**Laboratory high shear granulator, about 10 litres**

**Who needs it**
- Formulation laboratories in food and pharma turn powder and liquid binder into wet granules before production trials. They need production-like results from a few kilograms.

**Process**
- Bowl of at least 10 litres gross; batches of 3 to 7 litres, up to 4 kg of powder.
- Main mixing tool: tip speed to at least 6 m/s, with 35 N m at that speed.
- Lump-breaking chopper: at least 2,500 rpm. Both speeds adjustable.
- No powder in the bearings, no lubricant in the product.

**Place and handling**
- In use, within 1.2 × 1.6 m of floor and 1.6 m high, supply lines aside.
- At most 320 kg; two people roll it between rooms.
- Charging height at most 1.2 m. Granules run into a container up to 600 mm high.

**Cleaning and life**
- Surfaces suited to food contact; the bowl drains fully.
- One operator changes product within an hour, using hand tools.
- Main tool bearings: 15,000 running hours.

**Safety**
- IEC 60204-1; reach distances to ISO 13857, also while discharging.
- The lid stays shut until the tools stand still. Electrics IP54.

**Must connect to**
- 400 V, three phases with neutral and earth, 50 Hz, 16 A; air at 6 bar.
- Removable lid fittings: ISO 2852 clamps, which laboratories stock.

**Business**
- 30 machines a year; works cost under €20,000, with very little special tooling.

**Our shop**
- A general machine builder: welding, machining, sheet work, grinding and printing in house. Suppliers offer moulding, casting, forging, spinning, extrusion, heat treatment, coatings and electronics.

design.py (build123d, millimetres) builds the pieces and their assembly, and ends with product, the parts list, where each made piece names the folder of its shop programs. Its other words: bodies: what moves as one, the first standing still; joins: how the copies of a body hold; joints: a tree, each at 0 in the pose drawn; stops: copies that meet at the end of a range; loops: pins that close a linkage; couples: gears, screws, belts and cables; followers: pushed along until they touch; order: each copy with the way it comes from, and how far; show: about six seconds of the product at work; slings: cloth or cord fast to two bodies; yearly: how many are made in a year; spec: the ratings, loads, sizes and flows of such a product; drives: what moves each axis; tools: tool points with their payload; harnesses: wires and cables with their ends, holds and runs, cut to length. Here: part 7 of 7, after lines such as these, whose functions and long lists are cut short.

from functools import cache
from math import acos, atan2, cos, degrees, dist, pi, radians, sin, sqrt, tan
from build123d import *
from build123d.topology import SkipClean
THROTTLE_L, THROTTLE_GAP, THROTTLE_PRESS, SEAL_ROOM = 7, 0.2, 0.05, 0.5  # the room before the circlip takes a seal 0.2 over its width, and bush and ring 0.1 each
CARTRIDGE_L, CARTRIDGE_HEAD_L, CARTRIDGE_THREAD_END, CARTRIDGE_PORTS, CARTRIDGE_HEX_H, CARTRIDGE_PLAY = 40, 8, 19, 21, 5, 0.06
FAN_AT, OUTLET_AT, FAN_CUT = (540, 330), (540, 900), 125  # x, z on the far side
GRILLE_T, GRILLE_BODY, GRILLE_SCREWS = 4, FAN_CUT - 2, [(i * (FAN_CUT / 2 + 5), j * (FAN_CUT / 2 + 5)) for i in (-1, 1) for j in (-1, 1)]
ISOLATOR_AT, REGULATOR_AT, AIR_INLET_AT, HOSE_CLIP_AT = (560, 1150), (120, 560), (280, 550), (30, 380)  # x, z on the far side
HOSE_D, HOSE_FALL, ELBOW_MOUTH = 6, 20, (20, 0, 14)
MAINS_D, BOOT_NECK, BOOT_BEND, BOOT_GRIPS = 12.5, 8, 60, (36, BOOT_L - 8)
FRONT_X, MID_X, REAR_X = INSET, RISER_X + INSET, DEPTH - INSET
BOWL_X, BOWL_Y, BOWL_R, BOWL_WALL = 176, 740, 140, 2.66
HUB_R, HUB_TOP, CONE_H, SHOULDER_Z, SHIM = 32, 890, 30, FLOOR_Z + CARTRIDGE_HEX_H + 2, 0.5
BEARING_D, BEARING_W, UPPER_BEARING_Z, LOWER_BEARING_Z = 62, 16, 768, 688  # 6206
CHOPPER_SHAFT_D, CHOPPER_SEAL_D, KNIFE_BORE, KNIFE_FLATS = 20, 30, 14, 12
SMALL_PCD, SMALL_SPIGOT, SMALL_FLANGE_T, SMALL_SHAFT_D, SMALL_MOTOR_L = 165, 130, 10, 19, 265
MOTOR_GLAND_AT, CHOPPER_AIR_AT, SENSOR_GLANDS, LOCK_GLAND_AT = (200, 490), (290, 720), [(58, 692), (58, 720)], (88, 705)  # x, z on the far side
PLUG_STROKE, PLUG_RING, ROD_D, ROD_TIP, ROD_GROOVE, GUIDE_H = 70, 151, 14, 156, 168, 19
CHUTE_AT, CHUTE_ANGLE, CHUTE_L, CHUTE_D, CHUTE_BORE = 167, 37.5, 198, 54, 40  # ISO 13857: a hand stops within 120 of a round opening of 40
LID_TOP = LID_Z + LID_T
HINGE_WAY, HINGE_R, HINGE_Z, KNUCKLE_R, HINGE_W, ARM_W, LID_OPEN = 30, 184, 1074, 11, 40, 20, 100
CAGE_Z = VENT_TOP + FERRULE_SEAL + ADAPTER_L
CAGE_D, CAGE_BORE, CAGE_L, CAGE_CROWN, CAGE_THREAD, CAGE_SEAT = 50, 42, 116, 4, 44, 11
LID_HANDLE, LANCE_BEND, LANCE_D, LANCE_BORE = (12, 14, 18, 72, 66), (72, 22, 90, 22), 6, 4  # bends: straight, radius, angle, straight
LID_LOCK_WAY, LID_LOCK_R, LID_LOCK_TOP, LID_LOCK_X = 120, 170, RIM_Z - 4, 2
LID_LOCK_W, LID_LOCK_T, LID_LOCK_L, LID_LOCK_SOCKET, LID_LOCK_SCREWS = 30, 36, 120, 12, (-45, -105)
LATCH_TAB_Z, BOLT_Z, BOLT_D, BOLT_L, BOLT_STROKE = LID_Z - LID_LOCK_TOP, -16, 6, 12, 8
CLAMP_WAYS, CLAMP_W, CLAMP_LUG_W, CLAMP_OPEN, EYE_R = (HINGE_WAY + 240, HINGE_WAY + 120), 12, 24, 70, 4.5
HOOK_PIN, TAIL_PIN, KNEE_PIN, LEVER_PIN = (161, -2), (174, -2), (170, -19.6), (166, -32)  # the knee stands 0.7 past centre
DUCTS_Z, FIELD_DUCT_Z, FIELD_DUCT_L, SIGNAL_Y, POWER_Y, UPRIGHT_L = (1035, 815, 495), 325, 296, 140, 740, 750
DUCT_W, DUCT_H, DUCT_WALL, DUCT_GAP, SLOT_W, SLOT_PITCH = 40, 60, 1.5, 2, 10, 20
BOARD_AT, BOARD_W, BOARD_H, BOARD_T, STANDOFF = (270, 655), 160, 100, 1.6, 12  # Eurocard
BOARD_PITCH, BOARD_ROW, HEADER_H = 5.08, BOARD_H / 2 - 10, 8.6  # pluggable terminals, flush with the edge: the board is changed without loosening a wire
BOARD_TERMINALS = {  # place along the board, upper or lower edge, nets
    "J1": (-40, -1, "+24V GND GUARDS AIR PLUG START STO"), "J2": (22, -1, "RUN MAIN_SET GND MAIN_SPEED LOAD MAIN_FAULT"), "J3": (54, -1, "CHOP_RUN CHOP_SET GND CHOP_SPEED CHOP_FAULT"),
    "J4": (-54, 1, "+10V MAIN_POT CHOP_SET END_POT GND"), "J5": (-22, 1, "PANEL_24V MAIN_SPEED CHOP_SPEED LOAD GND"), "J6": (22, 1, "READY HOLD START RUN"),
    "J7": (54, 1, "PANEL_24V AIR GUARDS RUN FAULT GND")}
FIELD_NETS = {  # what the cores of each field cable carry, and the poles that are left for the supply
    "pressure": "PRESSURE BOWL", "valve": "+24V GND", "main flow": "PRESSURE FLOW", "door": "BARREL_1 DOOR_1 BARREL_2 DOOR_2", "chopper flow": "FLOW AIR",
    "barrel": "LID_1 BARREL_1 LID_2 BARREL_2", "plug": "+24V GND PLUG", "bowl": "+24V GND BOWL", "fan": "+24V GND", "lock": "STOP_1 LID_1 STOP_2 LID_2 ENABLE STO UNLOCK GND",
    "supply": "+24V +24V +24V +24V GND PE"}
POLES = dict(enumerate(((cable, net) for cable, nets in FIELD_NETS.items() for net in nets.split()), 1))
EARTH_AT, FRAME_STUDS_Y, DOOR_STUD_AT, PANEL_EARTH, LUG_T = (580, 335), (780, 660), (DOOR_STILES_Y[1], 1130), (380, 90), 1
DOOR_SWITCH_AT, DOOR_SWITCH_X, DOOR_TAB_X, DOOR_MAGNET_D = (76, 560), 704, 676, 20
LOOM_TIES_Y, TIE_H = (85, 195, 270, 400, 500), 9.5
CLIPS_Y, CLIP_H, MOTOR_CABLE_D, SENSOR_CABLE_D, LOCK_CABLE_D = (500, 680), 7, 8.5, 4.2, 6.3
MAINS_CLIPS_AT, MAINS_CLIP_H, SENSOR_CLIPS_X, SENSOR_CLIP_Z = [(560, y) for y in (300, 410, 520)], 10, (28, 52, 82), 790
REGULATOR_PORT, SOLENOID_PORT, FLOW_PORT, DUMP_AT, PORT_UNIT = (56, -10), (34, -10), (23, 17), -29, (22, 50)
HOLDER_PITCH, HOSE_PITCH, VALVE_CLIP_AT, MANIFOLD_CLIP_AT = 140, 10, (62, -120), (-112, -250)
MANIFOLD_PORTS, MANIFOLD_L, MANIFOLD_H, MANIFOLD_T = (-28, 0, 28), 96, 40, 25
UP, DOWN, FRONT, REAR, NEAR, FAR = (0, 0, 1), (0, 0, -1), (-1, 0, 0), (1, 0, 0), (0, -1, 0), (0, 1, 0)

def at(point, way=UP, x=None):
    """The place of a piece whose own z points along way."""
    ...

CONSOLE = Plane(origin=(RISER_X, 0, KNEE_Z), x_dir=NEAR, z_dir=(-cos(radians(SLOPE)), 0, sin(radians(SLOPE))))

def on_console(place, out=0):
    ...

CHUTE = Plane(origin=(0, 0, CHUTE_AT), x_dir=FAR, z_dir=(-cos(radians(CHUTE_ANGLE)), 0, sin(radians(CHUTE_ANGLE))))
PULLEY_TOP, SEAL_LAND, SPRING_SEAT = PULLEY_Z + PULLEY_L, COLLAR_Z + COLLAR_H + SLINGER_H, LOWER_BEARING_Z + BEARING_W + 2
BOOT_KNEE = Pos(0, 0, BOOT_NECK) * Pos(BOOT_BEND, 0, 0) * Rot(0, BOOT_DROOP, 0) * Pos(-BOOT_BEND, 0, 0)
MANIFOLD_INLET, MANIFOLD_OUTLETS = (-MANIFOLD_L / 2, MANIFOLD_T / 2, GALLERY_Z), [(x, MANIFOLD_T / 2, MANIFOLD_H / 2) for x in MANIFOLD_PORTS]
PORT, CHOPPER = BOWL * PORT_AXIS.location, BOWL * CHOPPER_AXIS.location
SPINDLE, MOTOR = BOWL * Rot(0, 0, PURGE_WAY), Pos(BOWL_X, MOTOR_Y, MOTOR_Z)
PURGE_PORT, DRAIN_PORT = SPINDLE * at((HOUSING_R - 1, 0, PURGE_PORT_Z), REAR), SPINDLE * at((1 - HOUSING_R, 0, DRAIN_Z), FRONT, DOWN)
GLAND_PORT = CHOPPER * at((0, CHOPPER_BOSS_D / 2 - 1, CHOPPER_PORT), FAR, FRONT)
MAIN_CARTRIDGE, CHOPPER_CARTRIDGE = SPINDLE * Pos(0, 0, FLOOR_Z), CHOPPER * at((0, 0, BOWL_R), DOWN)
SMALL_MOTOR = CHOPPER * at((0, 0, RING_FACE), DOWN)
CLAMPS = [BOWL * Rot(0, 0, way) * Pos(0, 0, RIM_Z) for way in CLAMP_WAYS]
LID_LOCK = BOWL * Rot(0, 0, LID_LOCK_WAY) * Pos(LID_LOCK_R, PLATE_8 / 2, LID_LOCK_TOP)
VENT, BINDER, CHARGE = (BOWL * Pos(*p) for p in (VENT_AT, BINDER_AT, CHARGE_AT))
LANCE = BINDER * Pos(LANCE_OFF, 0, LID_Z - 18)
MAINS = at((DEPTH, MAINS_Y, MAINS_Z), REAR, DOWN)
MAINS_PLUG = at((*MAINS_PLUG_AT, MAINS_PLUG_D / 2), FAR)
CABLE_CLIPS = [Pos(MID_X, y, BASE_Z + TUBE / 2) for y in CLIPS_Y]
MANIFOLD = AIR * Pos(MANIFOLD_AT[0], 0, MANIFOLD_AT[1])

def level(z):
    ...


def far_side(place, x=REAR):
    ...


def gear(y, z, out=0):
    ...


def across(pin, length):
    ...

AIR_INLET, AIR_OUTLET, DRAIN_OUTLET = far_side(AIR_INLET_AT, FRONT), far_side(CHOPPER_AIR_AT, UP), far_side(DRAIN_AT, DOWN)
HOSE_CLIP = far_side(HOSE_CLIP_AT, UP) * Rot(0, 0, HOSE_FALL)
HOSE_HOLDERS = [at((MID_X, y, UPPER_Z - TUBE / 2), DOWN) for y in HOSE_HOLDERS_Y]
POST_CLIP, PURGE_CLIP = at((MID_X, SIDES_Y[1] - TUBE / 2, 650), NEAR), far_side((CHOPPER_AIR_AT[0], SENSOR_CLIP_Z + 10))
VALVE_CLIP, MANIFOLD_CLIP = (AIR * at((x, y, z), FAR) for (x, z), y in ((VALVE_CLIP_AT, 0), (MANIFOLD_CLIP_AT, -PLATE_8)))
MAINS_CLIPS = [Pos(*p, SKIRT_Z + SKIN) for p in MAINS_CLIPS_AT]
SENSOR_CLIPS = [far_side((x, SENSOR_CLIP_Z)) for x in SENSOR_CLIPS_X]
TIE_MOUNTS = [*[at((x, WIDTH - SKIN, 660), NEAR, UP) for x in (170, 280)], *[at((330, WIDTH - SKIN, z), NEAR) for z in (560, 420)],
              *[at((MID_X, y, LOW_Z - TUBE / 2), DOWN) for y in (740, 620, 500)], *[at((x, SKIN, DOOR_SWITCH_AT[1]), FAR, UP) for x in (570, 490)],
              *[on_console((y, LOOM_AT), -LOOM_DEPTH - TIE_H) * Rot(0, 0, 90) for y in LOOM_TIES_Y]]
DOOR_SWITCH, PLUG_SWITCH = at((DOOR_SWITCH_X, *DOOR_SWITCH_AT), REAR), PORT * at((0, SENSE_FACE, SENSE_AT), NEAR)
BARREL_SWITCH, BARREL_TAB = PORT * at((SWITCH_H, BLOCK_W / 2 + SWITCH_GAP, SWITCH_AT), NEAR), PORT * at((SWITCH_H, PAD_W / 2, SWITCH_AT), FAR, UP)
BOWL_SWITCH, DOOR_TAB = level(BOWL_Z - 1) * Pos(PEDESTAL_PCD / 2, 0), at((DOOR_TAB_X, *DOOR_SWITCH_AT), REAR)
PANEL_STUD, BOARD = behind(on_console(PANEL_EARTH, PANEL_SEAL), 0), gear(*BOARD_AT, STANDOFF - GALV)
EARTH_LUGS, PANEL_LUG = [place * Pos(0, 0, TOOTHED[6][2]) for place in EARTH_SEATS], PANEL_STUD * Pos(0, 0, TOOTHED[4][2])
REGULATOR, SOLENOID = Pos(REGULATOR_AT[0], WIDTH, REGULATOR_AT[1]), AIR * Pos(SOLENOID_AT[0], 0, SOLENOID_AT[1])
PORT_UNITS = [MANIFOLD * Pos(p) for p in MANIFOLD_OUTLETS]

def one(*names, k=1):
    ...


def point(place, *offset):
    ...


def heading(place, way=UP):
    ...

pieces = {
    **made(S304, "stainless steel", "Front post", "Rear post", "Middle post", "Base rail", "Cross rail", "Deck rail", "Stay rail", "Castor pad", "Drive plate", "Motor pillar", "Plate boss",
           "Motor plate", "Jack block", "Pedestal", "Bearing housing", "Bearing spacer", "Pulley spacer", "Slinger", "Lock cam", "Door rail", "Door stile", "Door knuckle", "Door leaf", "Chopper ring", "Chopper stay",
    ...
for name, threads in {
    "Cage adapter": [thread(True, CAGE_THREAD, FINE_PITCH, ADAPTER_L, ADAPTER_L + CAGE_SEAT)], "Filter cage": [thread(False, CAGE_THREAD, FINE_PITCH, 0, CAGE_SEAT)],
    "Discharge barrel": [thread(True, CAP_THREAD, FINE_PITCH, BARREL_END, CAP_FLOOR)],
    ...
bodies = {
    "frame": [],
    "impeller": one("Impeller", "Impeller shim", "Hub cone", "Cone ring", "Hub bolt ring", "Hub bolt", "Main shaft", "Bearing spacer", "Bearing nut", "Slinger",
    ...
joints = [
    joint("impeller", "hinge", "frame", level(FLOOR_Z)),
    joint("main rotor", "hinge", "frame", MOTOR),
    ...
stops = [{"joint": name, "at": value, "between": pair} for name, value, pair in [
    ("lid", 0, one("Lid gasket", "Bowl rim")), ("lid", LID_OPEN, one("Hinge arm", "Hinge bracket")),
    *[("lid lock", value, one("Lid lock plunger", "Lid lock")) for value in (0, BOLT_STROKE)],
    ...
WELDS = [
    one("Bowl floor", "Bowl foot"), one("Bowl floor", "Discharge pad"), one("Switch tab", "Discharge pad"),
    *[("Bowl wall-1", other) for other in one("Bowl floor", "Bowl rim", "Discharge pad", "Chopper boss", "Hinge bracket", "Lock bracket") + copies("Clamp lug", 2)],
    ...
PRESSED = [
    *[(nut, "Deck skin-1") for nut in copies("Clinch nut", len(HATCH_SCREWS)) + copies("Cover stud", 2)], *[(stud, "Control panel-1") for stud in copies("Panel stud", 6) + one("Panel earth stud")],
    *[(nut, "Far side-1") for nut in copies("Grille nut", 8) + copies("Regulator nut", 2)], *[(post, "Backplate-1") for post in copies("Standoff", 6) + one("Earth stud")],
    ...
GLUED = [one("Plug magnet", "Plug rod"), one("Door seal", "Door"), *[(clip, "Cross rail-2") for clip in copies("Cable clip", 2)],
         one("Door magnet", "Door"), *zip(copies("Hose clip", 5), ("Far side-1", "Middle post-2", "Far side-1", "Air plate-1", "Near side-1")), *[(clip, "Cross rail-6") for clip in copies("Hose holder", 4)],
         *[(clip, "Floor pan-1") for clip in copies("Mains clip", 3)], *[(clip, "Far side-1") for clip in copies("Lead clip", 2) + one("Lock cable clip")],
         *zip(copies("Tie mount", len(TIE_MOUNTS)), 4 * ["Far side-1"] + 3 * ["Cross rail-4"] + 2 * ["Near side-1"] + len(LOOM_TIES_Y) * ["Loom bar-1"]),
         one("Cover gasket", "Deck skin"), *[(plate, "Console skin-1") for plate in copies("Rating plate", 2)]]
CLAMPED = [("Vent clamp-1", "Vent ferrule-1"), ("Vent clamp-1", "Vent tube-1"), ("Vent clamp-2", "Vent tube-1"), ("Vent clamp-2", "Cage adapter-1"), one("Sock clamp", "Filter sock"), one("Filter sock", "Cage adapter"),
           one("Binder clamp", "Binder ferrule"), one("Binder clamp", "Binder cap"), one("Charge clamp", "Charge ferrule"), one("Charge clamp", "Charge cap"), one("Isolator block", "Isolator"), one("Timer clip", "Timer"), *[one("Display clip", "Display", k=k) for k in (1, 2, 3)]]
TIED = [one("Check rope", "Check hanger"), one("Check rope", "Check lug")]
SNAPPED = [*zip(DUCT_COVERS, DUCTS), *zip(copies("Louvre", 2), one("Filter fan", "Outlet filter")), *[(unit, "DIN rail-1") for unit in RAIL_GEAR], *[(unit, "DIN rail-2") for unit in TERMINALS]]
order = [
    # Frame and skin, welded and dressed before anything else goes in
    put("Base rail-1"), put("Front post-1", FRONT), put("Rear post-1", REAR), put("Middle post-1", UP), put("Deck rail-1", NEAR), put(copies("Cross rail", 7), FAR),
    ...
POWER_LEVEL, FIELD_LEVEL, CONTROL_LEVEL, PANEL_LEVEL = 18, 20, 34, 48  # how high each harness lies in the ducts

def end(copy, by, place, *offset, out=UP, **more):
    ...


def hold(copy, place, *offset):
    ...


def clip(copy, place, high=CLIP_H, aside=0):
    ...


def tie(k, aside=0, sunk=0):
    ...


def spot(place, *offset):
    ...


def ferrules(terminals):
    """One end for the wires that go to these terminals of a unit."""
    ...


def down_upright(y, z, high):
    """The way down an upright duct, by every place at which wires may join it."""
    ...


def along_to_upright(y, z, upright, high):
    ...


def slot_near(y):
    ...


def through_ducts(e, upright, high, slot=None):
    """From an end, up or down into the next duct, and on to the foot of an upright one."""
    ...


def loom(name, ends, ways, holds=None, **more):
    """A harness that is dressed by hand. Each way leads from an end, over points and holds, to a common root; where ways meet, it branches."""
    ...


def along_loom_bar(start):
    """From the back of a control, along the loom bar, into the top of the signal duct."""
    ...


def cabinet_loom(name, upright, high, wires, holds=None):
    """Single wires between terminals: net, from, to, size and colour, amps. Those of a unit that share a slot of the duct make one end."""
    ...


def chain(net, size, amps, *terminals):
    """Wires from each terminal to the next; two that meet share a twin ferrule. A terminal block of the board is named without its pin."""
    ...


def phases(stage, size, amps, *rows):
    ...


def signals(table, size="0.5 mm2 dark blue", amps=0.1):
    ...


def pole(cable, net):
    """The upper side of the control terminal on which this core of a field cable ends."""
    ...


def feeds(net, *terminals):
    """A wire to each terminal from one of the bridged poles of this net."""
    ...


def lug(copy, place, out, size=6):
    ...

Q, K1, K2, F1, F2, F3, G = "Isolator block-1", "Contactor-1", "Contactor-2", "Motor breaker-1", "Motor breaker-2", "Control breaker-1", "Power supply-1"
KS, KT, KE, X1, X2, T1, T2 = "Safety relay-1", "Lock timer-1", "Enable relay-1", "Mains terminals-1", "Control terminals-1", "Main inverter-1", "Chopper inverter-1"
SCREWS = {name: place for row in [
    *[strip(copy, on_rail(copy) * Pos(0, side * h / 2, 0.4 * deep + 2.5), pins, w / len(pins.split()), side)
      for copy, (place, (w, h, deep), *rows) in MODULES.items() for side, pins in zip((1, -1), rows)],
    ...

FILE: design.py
SINGLE_ENDS = {
    **{ref: {"board": "Interface board-1", "ref": ref, "by": f"pluggable {BOARD_PITCH} {len(nets.split())}", "at": point(BOARD, x, side * BOARD_H / 2, BOARD_T + HEADER_H / 2), "out": [0, 0, side]}
       for ref, (x, side, nets) in BOARD_TERMINALS.items()},
    "plate earth": lug("Earth stud-1", EARTH_LUGS[0], FAR), "frame earth": lug("Earth weld stud-1", EARTH_LUGS[1], FRONT),
    "panel earth": lug("Panel earth stud-1", PANEL_LUG, heading(CONSOLE.location, FAR), 4)}
TO_ISOLATOR = [(500, 790, 1215), (500, 790, 1075), *down_upright(POWER_Y, DUCTS_Z[0] + DUCT_W, POWER_LEVEL)]
EARTH_BEND = spot(on_console((PANEL_EARTH[0], PANEL_EARTH[1] + 25), -2))
OFF_PLATE = {f"{Q} top": [(ISOLATOR_AT[0], 824.5, 1215), *TO_ISOLATOR], f"{Q} bottom": [(ISOLATOR_AT[0], 824.5, 1075), *TO_ISOLATOR[1:]],
             "frame earth": [(520, FRAME_STUDS_Y[0], 1254), *TO_ISOLATOR], "panel earth": [EARTH_BEND, *along_loom_bar(EARTH_BEND)]}

# Supplies and loads
# 400 V 3 N PE, 16 A plug, 7.5 A drawn: mains cable, mains terminals, isolator, two contactors in series, a 10 A breaker for each inverter
# 24 V 2.5 A from the power supply behind the 2 A breaker, its 0 V earthed at the control terminals: safety and enable relays, lock and its timer, contactors, board, instruments, lamps, solenoid valve, fan
# Main motor, 4.7 A: main inverter, main motor cable. Chopper motor, 1.7 A: chopper inverter, chopper motor cable. Each inverter guards its motor against overload, and reports a fault by its contact RC-RA
# Emergency stop (panel loom), lid lock, barrel switch and door switch (field cables): two channels of the safety relay; the stop button resets it
# Stop category 1: its contact 13-14 takes the run signals away at once, so that both inverters brake; 1.5 s later 37-38 and 47-48 drop their torque and both contactors
# The lid is locked by a spring, also without power, and every wire of its release has to carry current, so that a break leaves it locked:
#   the enable relay's NC contact 21-22 (closed only while 13-14 holds both inverters in safe torque off), each inverter's NC contact ZC-ZB (open while it drives), then the timer's 15 s; unbraked, the tools stand after 6 s
# Start locks first and runs second: the button pulls the enable relay, the solenoid drops, and the bolt shoots if the toggles have drawn the lid down
#   The lock's third contact then frees the inverters' torque (STO), and 0.3 s after that the board latches and gives the run signals. If the button is let go sooner, or the bolt misses, nothing is latched
# Plug switch, and bowl, pressure and both flow switches in series (field cables); buttons, timer and potentiometers (panel loom): inputs of the interface board
# Colours to IEC 60204-1: power black, neutral light blue, 24 V dark blue
# The purge runs whenever the machine is on, since the seals need it for charging and washing too
# Air, 6 bar: supply hose, dump valve and filter regulator (outside, set to 1.5 bar), solenoid valve, manifold, a flow valve and a hose for each shaft seal
BLACK_25, BLACK_15, EARTH_25, LINE, LOAD = "2.5 mm2 black", "1.5 mm2 black", "2.5 mm2 green-yellow", "1 3 5", "2 4 6"
BESIDE_MAINS = "0.5 mm2 600 V dark blue"  # control wires that share a duct with the mains are insulated for its voltage
POWER_WIRES = [
    *phases("", BLACK_25, 7.5, (X1, "T1 T2 T3"), (Q, LINE)), *phases("1", BLACK_25, 7, (Q, LOAD), (K1, LINE)), *phases("2", BLACK_25, 7, (K1, LOAD), (K2, LOAD)),
    *phases("3", BLACK_25, 7, (K2, LINE), (F1, LINE), (F2, LINE)), *phases("4", BLACK_15, 5, (F1, LOAD), (T1, "L1 L2 L3")), *phases("5", BLACK_15, 2, (F2, LOAD), (T2, "L1 L2 L3")),
    *chain("1L1", BLACK_25, 0.5, f"{K1}:1", f"{F3}:1"), *chain("6L1", BLACK_15, 0.5, f"{F3}:2", f"{G}:L"),
    *signals([("N", f"{X1}:N2", f"{Q}:7"), ("1N", f"{Q}:8", f"{F3}:3"), ("6N", f"{F3}:4", f"{G}:N")], "2.5 mm2 light blue", 0.5),
    *signals([("PE", f"{X1}:E{k}", to) for k, to in enumerate((f"{T2}:PE", f"{T1}:PE", f"{G}:PE", "frame earth:1"), 1)], EARTH_25, 0)]
PLUS_WIRES = feeds("+24V", [f"{G}:PLUS"], [f"{KS}:A1"], [f"{KS}:13"], ["J1"], [f"{KS}:37"], [f"{KS}:47", f"{KE}:21"], [f"{KT}:A1"], [f"{T2}:RC", f"{T1}:RC"])
MINUS_WIRES = feeds("GND", [f"{G}:MINUS"], [f"{KS}:A2", f"{KT}:B2"], ["J1"], [f"{KT}:A2", f"{KE}:A2"], [f"{K1}:A2"], [f"{K2}:A2"])
CONTROL_WIRES = [
    *signals([PLUS_WIRES[0], MINUS_WIRES[0]], "0.75 mm2 dark blue", 2.1), *signals(PLUS_WIRES[1:] + MINUS_WIRES[1:-2], amps=0.7),
    *signals([*MINUS_WIRES[-2:], ("COILS_24V", f"{KS}:48", f"{K2}:A1", f"{K1}:A1")], BESIDE_MAINS, 0.7),
    *signals([("LOOP_1", f"{KS}:S33", f"{K1}:21"), ("LOOP_2", f"{K1}:22", f"{K2}:22")], BESIDE_MAINS),
    *signals([("IDLE", f"{KE}:22", f"{KT}:17"), ("UNLOCK", f"{KT}:18", pole("lock", "UNLOCK"))], amps=0.2),
    *signals([("IDLE", f"{KE}:22", f"{T2}:ZC"), ("CHOP_OFF", f"{T2}:ZB", f"{T1}:ZC"), ("BOTH_OFF", f"{T1}:ZB", f"{KT}:B1")], amps=0.01),
    *signals([("GUARDS", f"{KS}:14", "J1"), ("START", "J1", f"{KE}:A1"), ("SAFE", f"{KS}:38", f"{KE}:13"), ("ENABLE", f"{KE}:14", pole("lock", "ENABLE")),
              *[("STO", pole("lock", "STO"), f"{T2}:STO{k}", f"{T1}:STO{k}") for k in (1, 2)], ("STO", f"{T1}:STO2", "J1"),
              *[(net, pole(a, net), pole(b, net)) for a, b, nets in (("lock", "barrel", "LID_1 LID_2"), ("barrel", "door", "BARREL_1 BARREL_2"), ("bowl", "pressure", "BOWL"),
                                                                      ("pressure", "main flow", "PRESSURE"), ("main flow", "chopper flow", "FLOW")) for net in nets.split()],
              *[(f"DOOR_{k}", pole("door", f"DOOR_{k}"), f"{KS}:S{k}2") for k in (1, 2)], ("AIR", pole("chopper flow", "AIR"), "J1"), ("PLUG", pole("plug", "PLUG"), "J1"),
              *[(net, ref, f"{inverter}:{pin}") for ref, inverter, pins in (("J2", T1, "DI1 AI1 COM AO1 AO2 RA"), ("J3", T2, "DI1 AI1 COM AO1 RA"))
                for net, pin in zip(BOARD_TERMINALS[ref][2].split(), pins.split())]])]

PANEL_WIRES = [
    *signals([("PANEL_24V", "J5", *[f"Display-{k}:PLUS" for k in (3, 2, 1)], "Timer-1:A1"), ("GND", "J5", *[f"Display-{k}:MINUS" for k in (3, 2, 1)], "Timer-1:A2")], amps=0.5),
    *signals([*[(net, "J5", f"Display-{k}:IN") for k, net in enumerate(("MAIN_SPEED", "CHOP_SPEED", "LOAD"), 1)],
              *[(net, "J4", *[f"Potentiometer-{k}:{pin}" for k in (3, 2, 1)]) for net, pin in (("+10V", 3), ("GND", 1))],
              *[(net, "J4", f"Potentiometer-{k}:2") for k, net in enumerate(("MAIN_POT", "CHOP_SET", "END_POT"), 1)]], "0.5 mm2 white", 0.01),
    *signals([("READY", "J6", "Timer-1:15"), ("TIMED", "Timer-1:16", "Button body-2:21"), ("HOLD", "J6", "Button body-2:22", "Button body-1:13"), ("START", "J6", "Button body-1:14"), ("RUN", "J6", "Timer-1:B1"),
              ("RESET", "Button body-2:14", f"{KS}:S34"),
              *[(net, "J7", f"Lamp-{k}:X1") for k, net in enumerate(("PANEL_24V", "AIR", "GUARDS", "RUN", "FAULT"), 1)], ("GND", "J7", *[f"Lamp-{k}:X2" for k in (5, 4, 3, 2, 1)]),
              *[wire for k in (1, 2) for wire in ((f"CHANNEL_{k}", f"{KS}:S{k}1", f"Stop body-1:{k}1"), (f"STOP_{k}", f"Stop body-1:{k}2", pole("lock", f"STOP_{k}")))]]),
    *chain("LOOP_3", BESIDE_MAINS, 0.1, f"{K2}:21", "Button body-2:13"), *chain("PE", "1.5 mm2 green-yellow", 0, pole("supply", "PE"), "panel earth:1")]


# Cables that share the tie mounts lie in lanes: how far aside, how much nearer to the mount, and how high in the duct
NEAR_LANE, FAR_LANE, BARREL_LANE, PLUG_LANE, LOCK_ASIDE = (0, 0, FIELD_LEVEL), (0, 0, 22), (-6, 0, 15.5), (-6, 4.5, 11), 7.5


def under_rail(aside, sunk, high):
    """From the far side into the field duct."""
    x, z, low = MID_X + aside, 300.5 + sunk, 280 - high
    return [(x, 790, z), "tie 5", "tie 6", "tie 7", (x, 460, z), (385, 435, low), spot(gear(430, low, high)), *along_to_upright(430, FIELD_DUCT_Z, SIGNAL_Y, high)]


def down_wall(aside, sunk, high):
    x, y = 330 + aside, 868.6 + sunk
    return [(x, y, 620), "tie 3", "tie 4", (x, y, 350), (x - 2 * sunk, 825, 300.5 + sunk), *under_rail(aside, sunk, high)]


def through_wall(k, aside, sunk, high):
    (x, z), from_x, y, row = SENSOR_GLANDS[k - 1], SENSOR_CLIPS_X[k - 1], 868.6 + sunk, 660 + aside
    return [f"clip {k}", (from_x, 887, 760), (from_x, 940, z + 30), (x, 940, z), f"gland {k}", (x, 851, z), (x + (z - 680) / 2, 855 + sunk, row), (130, y, row),
            "tie 1", "tie 2", (330 + aside, y, row), *down_wall(aside, sunk, high)]


def from_air_set(x, z):
    return [(x, 85, z), (510, 85, z), *[spot(gear(y, z, FIELD_LEVEL)) for y in (85, SIGNAL_Y - 4)], *down_upright(SIGNAL_Y, z - 50, FIELD_LEVEL)]


# Each field cable comes with its unit or its moulded connector, and ends on the lower side of the control terminals: its end, its way to the ducts, amps
# Those on the bowl and its discharge are plugged, so that both come off
CORES = {"lead": dict(zip("1234", ("brown", "blue", "black", "white"))), "M8 3": dict(zip("134", ("brown", "blue", "black"))), "M8 4": dict(zip("1234", ("brown", "white", "blue", "black"))),
         "M12 8": dict(zip("12345678", ("white", "brown", "green", "yellow", "grey", "pink", "blue", "red")))}
FIELD_CABLES = {
    "valve": (end("Solenoid valve-1", "lead", SOLENOID, 0, MANIFOLD_T / 2 + 11, 40, out=FAR), from_air_set(568, 880), 0.13),
    "door": (end("Safety switch-1", "lead", DOOR_SWITCH, 0, 0, -42, out=DOWN),
             [(635, *DOOR_SWITCH_AT), (605, 11.4, 560), "tie 8", "tie 9", *[spot(gear(y, 560, FIELD_LEVEL)) for y in (11.4, SIGNAL_Y - 10)], *down_upright(SIGNAL_Y, 550, FIELD_LEVEL)], 0.05),
    "pressure": (end("Pressure switch-1", "lead", PORT_UNITS[2], 0, 0, PORT_UNIT[1]), [(616, 22.3, 790), (616, 85, 830), (600, 85, 880), *from_air_set(568, 880)], 0.05),
    "main flow": (end("Flow valve-1", "lead", PORT_UNITS[0], 0, 0, PORT_UNIT[1]), [(560, 22.3, 800), *from_air_set(560, 800)], 0.05),
    "chopper flow": (end("Flow valve-2", "lead", PORT_UNITS[1], 0, 0, PORT_UNIT[1]), [(588, 22.3, 800), (588, 85, 800), *from_air_set(560, 800)], 0.05),
    "barrel": (end("Barrel switch-1", "M8 4", BARREL_SWITCH, 0, 0, -42, out=DOWN), [spot(BARREL_SWITCH, 0, 0, -100), (20, 887, 880), (SENSOR_CLIPS_X[1], 887, 825), *through_wall(2, *BARREL_LANE)], 0.05),
    "plug": (end("Plug switch-1", "M8 3", PLUG_SWITCH, 0, 0, -42, out=DOWN), [spot(PLUG_SWITCH, 0, 0, -92), (-20, 887, 860), (SENSOR_CLIPS_X[0], 887, 825), *through_wall(1, *PLUG_LANE)], 0.05),
    "bowl": (end("Bowl switch-1", "lead", BOWL_SWITCH, 0, 0, -42, out=DOWN), [(259, 740, 750), (330, 830, 750), (330, 855, 680), *down_wall(*FAR_LANE)], 0.06),
    "fan": (end("Filter fan-1", "lead", far_side(FAN_AT), -GRILLE_BODY / 2, 45, -50, out=FRONT), [(MID_X + 10, 830, 285), *under_rail(*FAR_LANE)], 0.33),
    "lock": (end("Lid lock-1", "M12 8", LID_LOCK, LID_LOCK_X, LID_LOCK_T / 2, -LID_LOCK_L - LID_LOCK_SOCKET, out=DOWN),
             [98, "clip", 170, [84, 900, 750], [95, 940, 730], [90, 935, 707], "gland", 135, [97, 848, 700], [125, 856, 682], "tie 1", 111, "tie 2", 150, [325, 868, 650], "tie 3", 141, "tie 4",
              230, [337, 850, 335], [360, 800, 303], "tie 5", 121, "tie 6", 121, "tie 7", 280, [378, 440, 285], [410, 385, 258], [438, 370, 300]], 0.2)}


def field_cable(name):
    """Its two ends, and the cable between them."""
    (unit, way, amps), key = FIELD_CABLES[name], f"{name} terminals"
    poles = {f"{k}B": net for k, (cable, net) in POLES.items() if cable == name}
    cores = [[net, pin, terminal, colour, amps] for (terminal, net), (pin, colour) in zip(poles.items(), CORES[unit["by"]].items())]
    return ({name: unit, key: ferrules([f"{X2}:{pin}" for pin in poles]) | {"fitted_in_place": True}},
            {"kind": f"{len(cores)}x0.25 cable", "d": SENSOR_CABLE_D if len(cores) < 5 else LOCK_CABLE_D, "from": name, "to": key, "cores": cores})


def field_cables(harness, lane, *names):
    ends, ways, cables = {}, [], []
    for name in names:
        both, cable = field_cable(name)
        slot = slot_near(SCREWS[f"{X2}:1B"][0][1]) + list(FIELD_NETS).index(name) * SLOT_PITCH
        ways += [[name, *FIELD_CABLES[name][1]], [cable["to"], *through_ducts(both[cable["to"]], SIGNAL_Y, lane[2], slot)[1:]]]
        ends, cables = ends | both, cables + [cable]
    holds = {f"tie {k}": tie(k, *lane[:2]) for k in range(1, len(TIE_MOUNTS) + 1)}
    for k, place in enumerate(SENSOR_GLANDS, 1):
        holds |= {f"clip {k}": clip(f"Lead clip-{k}", SENSOR_CLIPS[k - 1]), f"gland {k}": hold(f"Sensor gland-{k}", far_side(place), 0, 0, 8)}
    return loom(harness, ends, ways, {key: h for key, h in holds.items() if any(key in way for way in ways)}, cables=cables)


def lock_cable():
    """Too stiff to be dressed, it runs free from hold to hold."""
    ends, cable = field_cable("lock")
    holds = {"clip": clip("Lock cable clip-1", SENSOR_CLIPS[2]), "gland": hold("Lock cable gland-1", far_side(LOCK_GLAND_AT), 0, 0, 8), **{f"tie {k}": tie(k, LOCK_ASIDE) for k in range(1, 8)}}
    return {"name": "Lid lock cable", "after": "Mains plug-1", "ends": ends, "holds": holds, "runs": [["lock", *FIELD_CABLES["lock"][1], cable["to"]]], "cables": [cable]}


def motor_cable(amps):
    cores = [["U", "U", "1", "brown", amps], ["V", "V", "2", "black", amps], ["W", "W", "3", "grey", amps], ["PE", "E", "4", "green-yellow", 0]]
    return [{"kind": "4x1.5 screened cable", "d": MOTOR_CABLE_D, "from": "inverter", "to": "motor", "cores": cores}]


def hose(name, a, b, *run, **holds):
    return {"name": name, "after": "Mains plug-1", "ends": {"a": a, "b": b}, "holds": holds, "runs": [["a", *run, "b"]], "cables": [{"kind": "blue PU hose 6x4", "d": HOSE_D, "from": "a", "to": "b"}]}


def valve_port(copy, place, port, side):
    return end(copy, "fitting", place, side * port[0], MANIFOLD_T / 2, port[1], out=(side, 0, 0))


def holders(lane):
    return {f"h{k}": clip(f"Hose holder-{k}", place, aside=lane * HOSE_PITCH) for k, place in enumerate(HOSE_HOLDERS, 1)}


UNDER_DECK = ["h1", HOLDER_PITCH + 1, "h2", HOLDER_PITCH + 1, "h3", HOLDER_PITCH + 1, "h4"]
FLOW_OUTLETS = [end(f"Flow valve banjo-{k}", "fitting", PORT_UNITS[k - 1], 0, *FLOW_PORT, out=FAR) for k in (1, 2)]
harnesses = [
    {"name": "Mains cable", "after": "Mains plug-1",  # 5 m of it lie outside the cabinet
     "ends": {"plug": end("Mains plug-1", "mould", MAINS_PLUG, out=DOWN), "terminals": ferrules([f"{X1}:{pin}" for pin in ("L1", "L2", "L3", "N", "PE")])},
     "holds": {"gland": hold("Mains gland-1", MAINS), **{name: hold("Mains gland-1", MAINS * BOOT_KNEE, 0, 0, z) for name, z in zip(("knee", "boot"), BOOT_GRIPS)},
               **{f"clip {k}": clip(f"Mains clip-{k}", place, MAINS_CLIP_H) for k, place in enumerate(MAINS_CLIPS, 1)}},
     "runs": [["terminals", 435, [445, 690, 250], [520, 660, 140], "clip 3", 111, "clip 2", 111, "clip 1", 315, [565, 190, 135], [620, 110, 180], "gland", 80, point(MAINS, 0, 0, BOOT_NECK + 6), point(MAINS * BOOT_KNEE),
               "knee", 86, "boot", 800, [883, 110, 75], [941, 155, 45], [996, 239, 18], [998, 333, 7], [942, 407, 7], [875, 470, 7], [790, 570, 12], "plug"]],
     "cables": [{"kind": "5x2.5 grey cable", "d": MAINS_D, "from": "plug", "to": "terminals",
                 "cores": [["L1", "1", "L1", "brown", 7.5], ["L2", "2", "L2", "black", 7], ["L3", "3", "L3", "grey", 7], ["N", "4", "N", "blue", 0.5], ["PE", "5", "PE", "green-yellow", 0]]}]},
    cabinet_loom("Power wiring", POWER_Y, POWER_LEVEL, POWER_WIRES),
    cabinet_loom("Control wiring", SIGNAL_Y, CONTROL_LEVEL, CONTROL_WIRES),
    cabinet_loom("Panel loom", SIGNAL_Y, PANEL_LEVEL, PANEL_WIRES, {f"tie {y}": tie(k) for k, y in enumerate(LOOM_TIES_Y, 10)}),
    field_cables("Near field cables", NEAR_LANE, "valve", "door", "pressure", "main flow", "chopper flow"),
    field_cables("Far field cables", FAR_LANE, "fan", "bowl"),
    field_cables("Plug switch cable", PLUG_LANE, "plug"),
    field_cables("Barrel switch cable", BARREL_LANE, "barrel"),
    lock_cable(),
    loom("Plate bond", {"terminal": ferrules([f"{X1}:E5"]), "stud": SINGLE_ENDS["plate earth"]}, [["terminal", (436, 651, EARTH_AT[1]), (412, 612, EARTH_AT[1]), "stud"]],
         wires=[["PE", "terminal.E5", "stud.1", EARTH_25, 0]]),
    {"name": "Door bond", "ends": {"frame": lug("Earth weld stud-2", EARTH_LUGS[2], FAR), "door": lug("Earth weld stud-3", EARTH_LUGS[3], DOWN)},
     "runs": [["frame", 370, [665, 710, 1170], [662, 735, 1030], "door"]], "wires": [["PE", "frame.1", "door.1", "4 mm2 flex green-yellow", 0]]},
    {"name": "Main motor cable", "after": "Mains plug-1",
     "ends": {"inverter": ferrules([f"{T1}:{pin}" for pin in "UVWE"]), "motor": end("Main motor-1", "lead", MOTOR, -120, 0, -199, out=DOWN)},
     "holds": {"clip": clip("Cable clip-1", CABLE_CLIPS[0])},
     "runs": [["inverter", 585, [515, 645, 330], [420, 610, 180], "clip", 570, [300, 390, 165], [110, 377, 220], "motor"]], "cables": motor_cable(4.7)},
    {"name": "Chopper motor cable", "after": "Mains plug-1",
     "ends": {"inverter": ferrules([f"{T2}:{pin}" for pin in "UVWE"]), "motor": end("Chopper motor-1", "M23 4", SMALL_MOTOR, -94, 0, 32 - SMALL_MOTOR_L, out=FRONT)},
     "holds": {"clip": clip("Cable clip-2", CABLE_CLIPS[1]), "gland": hold("Motor gland-1", far_side(MOTOR_GLAND_AT), 0, 0, 8)},
     "runs": [["inverter", 610, [515, 495, 330], [430, 560, 165], "clip", 585, [300, 780, 200], [215, 740, 340], [200, 770, 460], "gland", 530, [190, 1080, 515], [BOWL_X, 1195, 640], "motor"]],
     "cables": motor_cable(1.7)},
    hose("Air supply hose", valve_port("Filter regulator-1", REGULATOR, REGULATOR_PORT, -1), {"by": "open", "at": [560, 1040, 4], "out": [-0.8, -0.6, 0]},
         635, [-136, 895, 555], [-205, 895, 545], [-225, 893, 500], [-190, 891, 440], "clip", 730, [250, 915, 170], [420, 955, 30], clip=clip("Hose clip-1", HOSE_CLIP)),
    hose("Regulator hose", valve_port("Filter regulator-1", REGULATOR, REGULATOR_PORT, 1), end("Air bulkhead-1", "fitting", AIR_INLET, 24, 0, 18, out=REAR), 81),
    hose("Valve hose", valve_port("Solenoid valve-1", SOLENOID, SOLENOID_PORT, 1), end("Air bulkhead-1", "fitting", AIR_INLET, 0, 0, -18, out=DOWN),
         82, [630, 20, 838], "clip", 545, [600, 20, 940], [500, 25, 945], [420, 35, 900], [398, 60, 820], [385, 90, 750], *UNDER_DECK, 310, [375, 780, 745], "post", 215, [350, 795, 575], [300, 795, 555],
         clip=clip("Hose clip-4", VALVE_CLIP), post=clip("Hose clip-2", POST_CLIP), **holders(1)),
    hose("Manifold hose", valve_port("Solenoid valve-1", SOLENOID, SOLENOID_PORT, -1), end("Air fitting-2", "fitting", MANIFOLD * at(MANIFOLD_INLET, FRONT), 0, 0, 16),
         112, [485, 17, 806], "clip", 104, [482, 17, 704], clip=clip("Hose clip-5", MANIFOLD_CLIP)),
    hose("Main purge hose", FLOW_OUTLETS[0], end("Air fitting-1", "fitting", PURGE_PORT, 0, 0, 16),
         340, [520, 85, 732], [420, 58, 735], [362, 95, 750], *UNDER_DECK[:-2], 330, [325, 545, 765], [205, 595, 785], **{key: h for key, h in holders(-1).items() if key != "h4"}),
    hose("Chopper air hose", FLOW_OUTLETS[1], end("Air bulkhead-2", "fitting", AIR_OUTLET, 0, 0, -18, out=DOWN),
         360, [540, 100, 725], [420, 72, 720], [372, 105, 740], *UNDER_DECK, 295, [340, 710, 735], [295, 790, 720], **holders(0)),
    hose("Chopper purge hose", end("Air bulkhead-2", "fitting", AIR_OUTLET, 24, 0, 18, out=REAR), end("Hose elbow-2", "fitting", GLAND_PORT, *ELBOW_MOUTH, out=REAR),
         58, "clip", 138, clip=clip("Hose clip-3", PURGE_CLIP)),
    hose("Seal drain hose", end("Hose elbow-1", "fitting", DRAIN_PORT, *ELBOW_MOUTH, out=REAR), end("Air bulkhead-3", "fitting", DRAIN_OUTLET, 0, 0, -18, out=DOWN), 104),
]

product = {
    "name": "Laboratory high shear mixer granulator",
    "yearly": 30,
    "pieces": pieces,
    "bodies": bodies,
    "joins": [[*pair, how] for how, pairs in (("weld", WELDS), ("press", PRESSED), ("glue", GLUED), ("clamp", CLAMPED), ("snap", SNAPPED), ("tie", TIED)) for pair in pairs],
    "joints": joints,
    "stops": stops,
    "loops": [{"between": [f"clamp link {k}", f"clamp hook {k}"], "at": point(place * across(TAIL_PIN, 0)), "axis": heading(place, FAR)} for k, place in enumerate(CLAMPS, 1)],
    "slings": [["Check rope-1", "frame", "door"]],
    "followers": [{"joint": "detent", "between": one("Detent ball", "Plug rod"), "toward": -1}],
    "couples": [{"follows": "main rotor", "drive": "impeller", "between": one("Small pulley", "Large pulley"), "belt": "Belt-1"}],
    # 2.2 kW at 1440 rpm through 24 : 72 gives 43 N m at 480 rpm; 0.75 kW gives 2.4 N m at the inverter's top speed of 3000 rpm
    "drives": [{"joint": "impeller", "by": one("Main motor", "Main motor shaft"), "rated": 43, "peak": 64, "speed": 2880, "brake": False},
               {"joint": "chopper", "by": one("Chopper motor", "Chopper motor shaft"), "rated": 2.4, "peak": 3.6, "speed": 18000, "brake": False},
               {"joint": "lid lock", "by": one("Lid lock", "Lid lock plunger"), "rated": 5, "peak": 10, "speed": 80, "brake": False}],
    "tools": [{"on": "Impeller-1", "at": point(level(HUB_TOP)), "payload_kg": 4}],  # the batch, most of which lies on the bowl's floor
    "harnesses": harnesses,
    "order": order,
    "show": [{"move": {"isolator": 90, "lid lock": BOLT_STROKE}, "seconds": 0.3},
             {"move": {"clamp lever 1": CLAMP_OPEN, "clamp lever 2": CLAMP_OPEN}, "seconds": 0.5},
             {"move": {"lid": LID_OPEN}, "seconds": 1.2},
             {"move": {"impeller": 240, "chopper": 720}, "seconds": 1.2},
             {"move": {"lid": 0}, "seconds": 1},
             {"move": {"clamp lever 1": 0, "clamp lever 2": 0}, "seconds": 0.5},
             {"move": {"lid lock": 0}, "seconds": 0.2},
             {"move": {"impeller": 960, "chopper": 3600, "knob 1": -120, "knob 2": -120}, "seconds": 1.2, "steady": True},
             {"move": {"plug handle": 90}, "seconds": 0.4},
             {"move": {"plug": PLUG_STROKE, "impeller": 1200}, "seconds": 1}],
    "spec": {"grams": 260000, "volts": 400, "watts": 3100, "ip": 54,
             "mates": [["Motor plate-1", "IEC 100 B5 bell"], ["Chopper ring-1", "IEC 80 B5 bell"], ["Main shaft-1", "keyed shaft 28"], ["Main shaft-1", "shaft seat 6206"],
                       ["Bearing housing-1", "housing seat 6206"], ["Control panel-1", "22 hole"], ["Control panel-1", "cutout 48"], ["Control panel-1", "cutout 72"],
                       ["Chopper shaft-1", "keyed hub 19"], ["Main shaft-1", "KM 5 thread"], ["Main shaft-1", "KM 6 thread"],
                       *[[copy, "G1/8 port"] for copy in one("Air manifold", "Chopper gland", "Bearing housing")]],
             "work": [{"drive": "plug", "by": "hand", "out": "plug", "travel": PLUG_STROKE, "newtons": 40},
                      *[{"drive": f"clamp lever {k}", "by": "hand", "out": f"clamp hook {k}", "travel": 45} for k in (1, 2)]],
             "loads": [{"joint": "impeller", "newton_metres": 43}, {"joint": "chopper", "newton_metres": 2.4}, {"in": "Bowl wall-1", "bar": 0.02}],  # with the filter blinded, the relief valve passes the whole purge at 20 mbar
             "flows": [{"of": "granules", "bar": 0.02, "in": point(PORT, 0, 0, BOWL_R - 30), "out": point(PORT * CHUTE.location, 0, 0, CHUTE_L - 5),
                        "open": {"plug handle": 90, "plug": PLUG_STROKE}, "shut": {"plug": 0}, "bore": 30},
                       # Seal air, behind the flow valves, through each chamber and its throttle gap into the bowl, which it leaves by the vent
                       {"of": "air", "bar": 0.5, "in": point(PURGE_PORT, 0, 0, 12), "out": point(MAIN_CARTRIDGE, HUB_R + 10, 0, 35), "bore": THROTTLE_GAP},
                       {"of": "air", "bar": 0.5, "in": point(GLAND_PORT, 0, 0, 12), "out": point(CHOPPER_CARTRIDGE, 0, CHOPPER_SHAFT_D, CARTRIDGE_HEX_H + 3), "bore": THROTTLE_GAP},
                       {"of": "air", "bar": 0.02, "in": point(VENT, 0, 0, LID_TOP), "out": point(VENT, 0, 0, CAGE_Z + CAGE_L / 2), "bore": 20},
                       {"of": "water", "bar": 1, "in": point(LANCE, LANCE_BEND[1] + LANCE_BEND[3] - 3, 0, sum(LANCE_BEND[:2])), "out": point(LANCE, 0, 0, -11), "bore": 0.8},
                       {"of": "water", "bar": 0.02, "in": point(SPINDLE, 3 - BEARING_D / 2, 0, SEAL_LAND), "out": point(DRAIN_PORT, 0, 0, 12), "bore": 2}]},
}
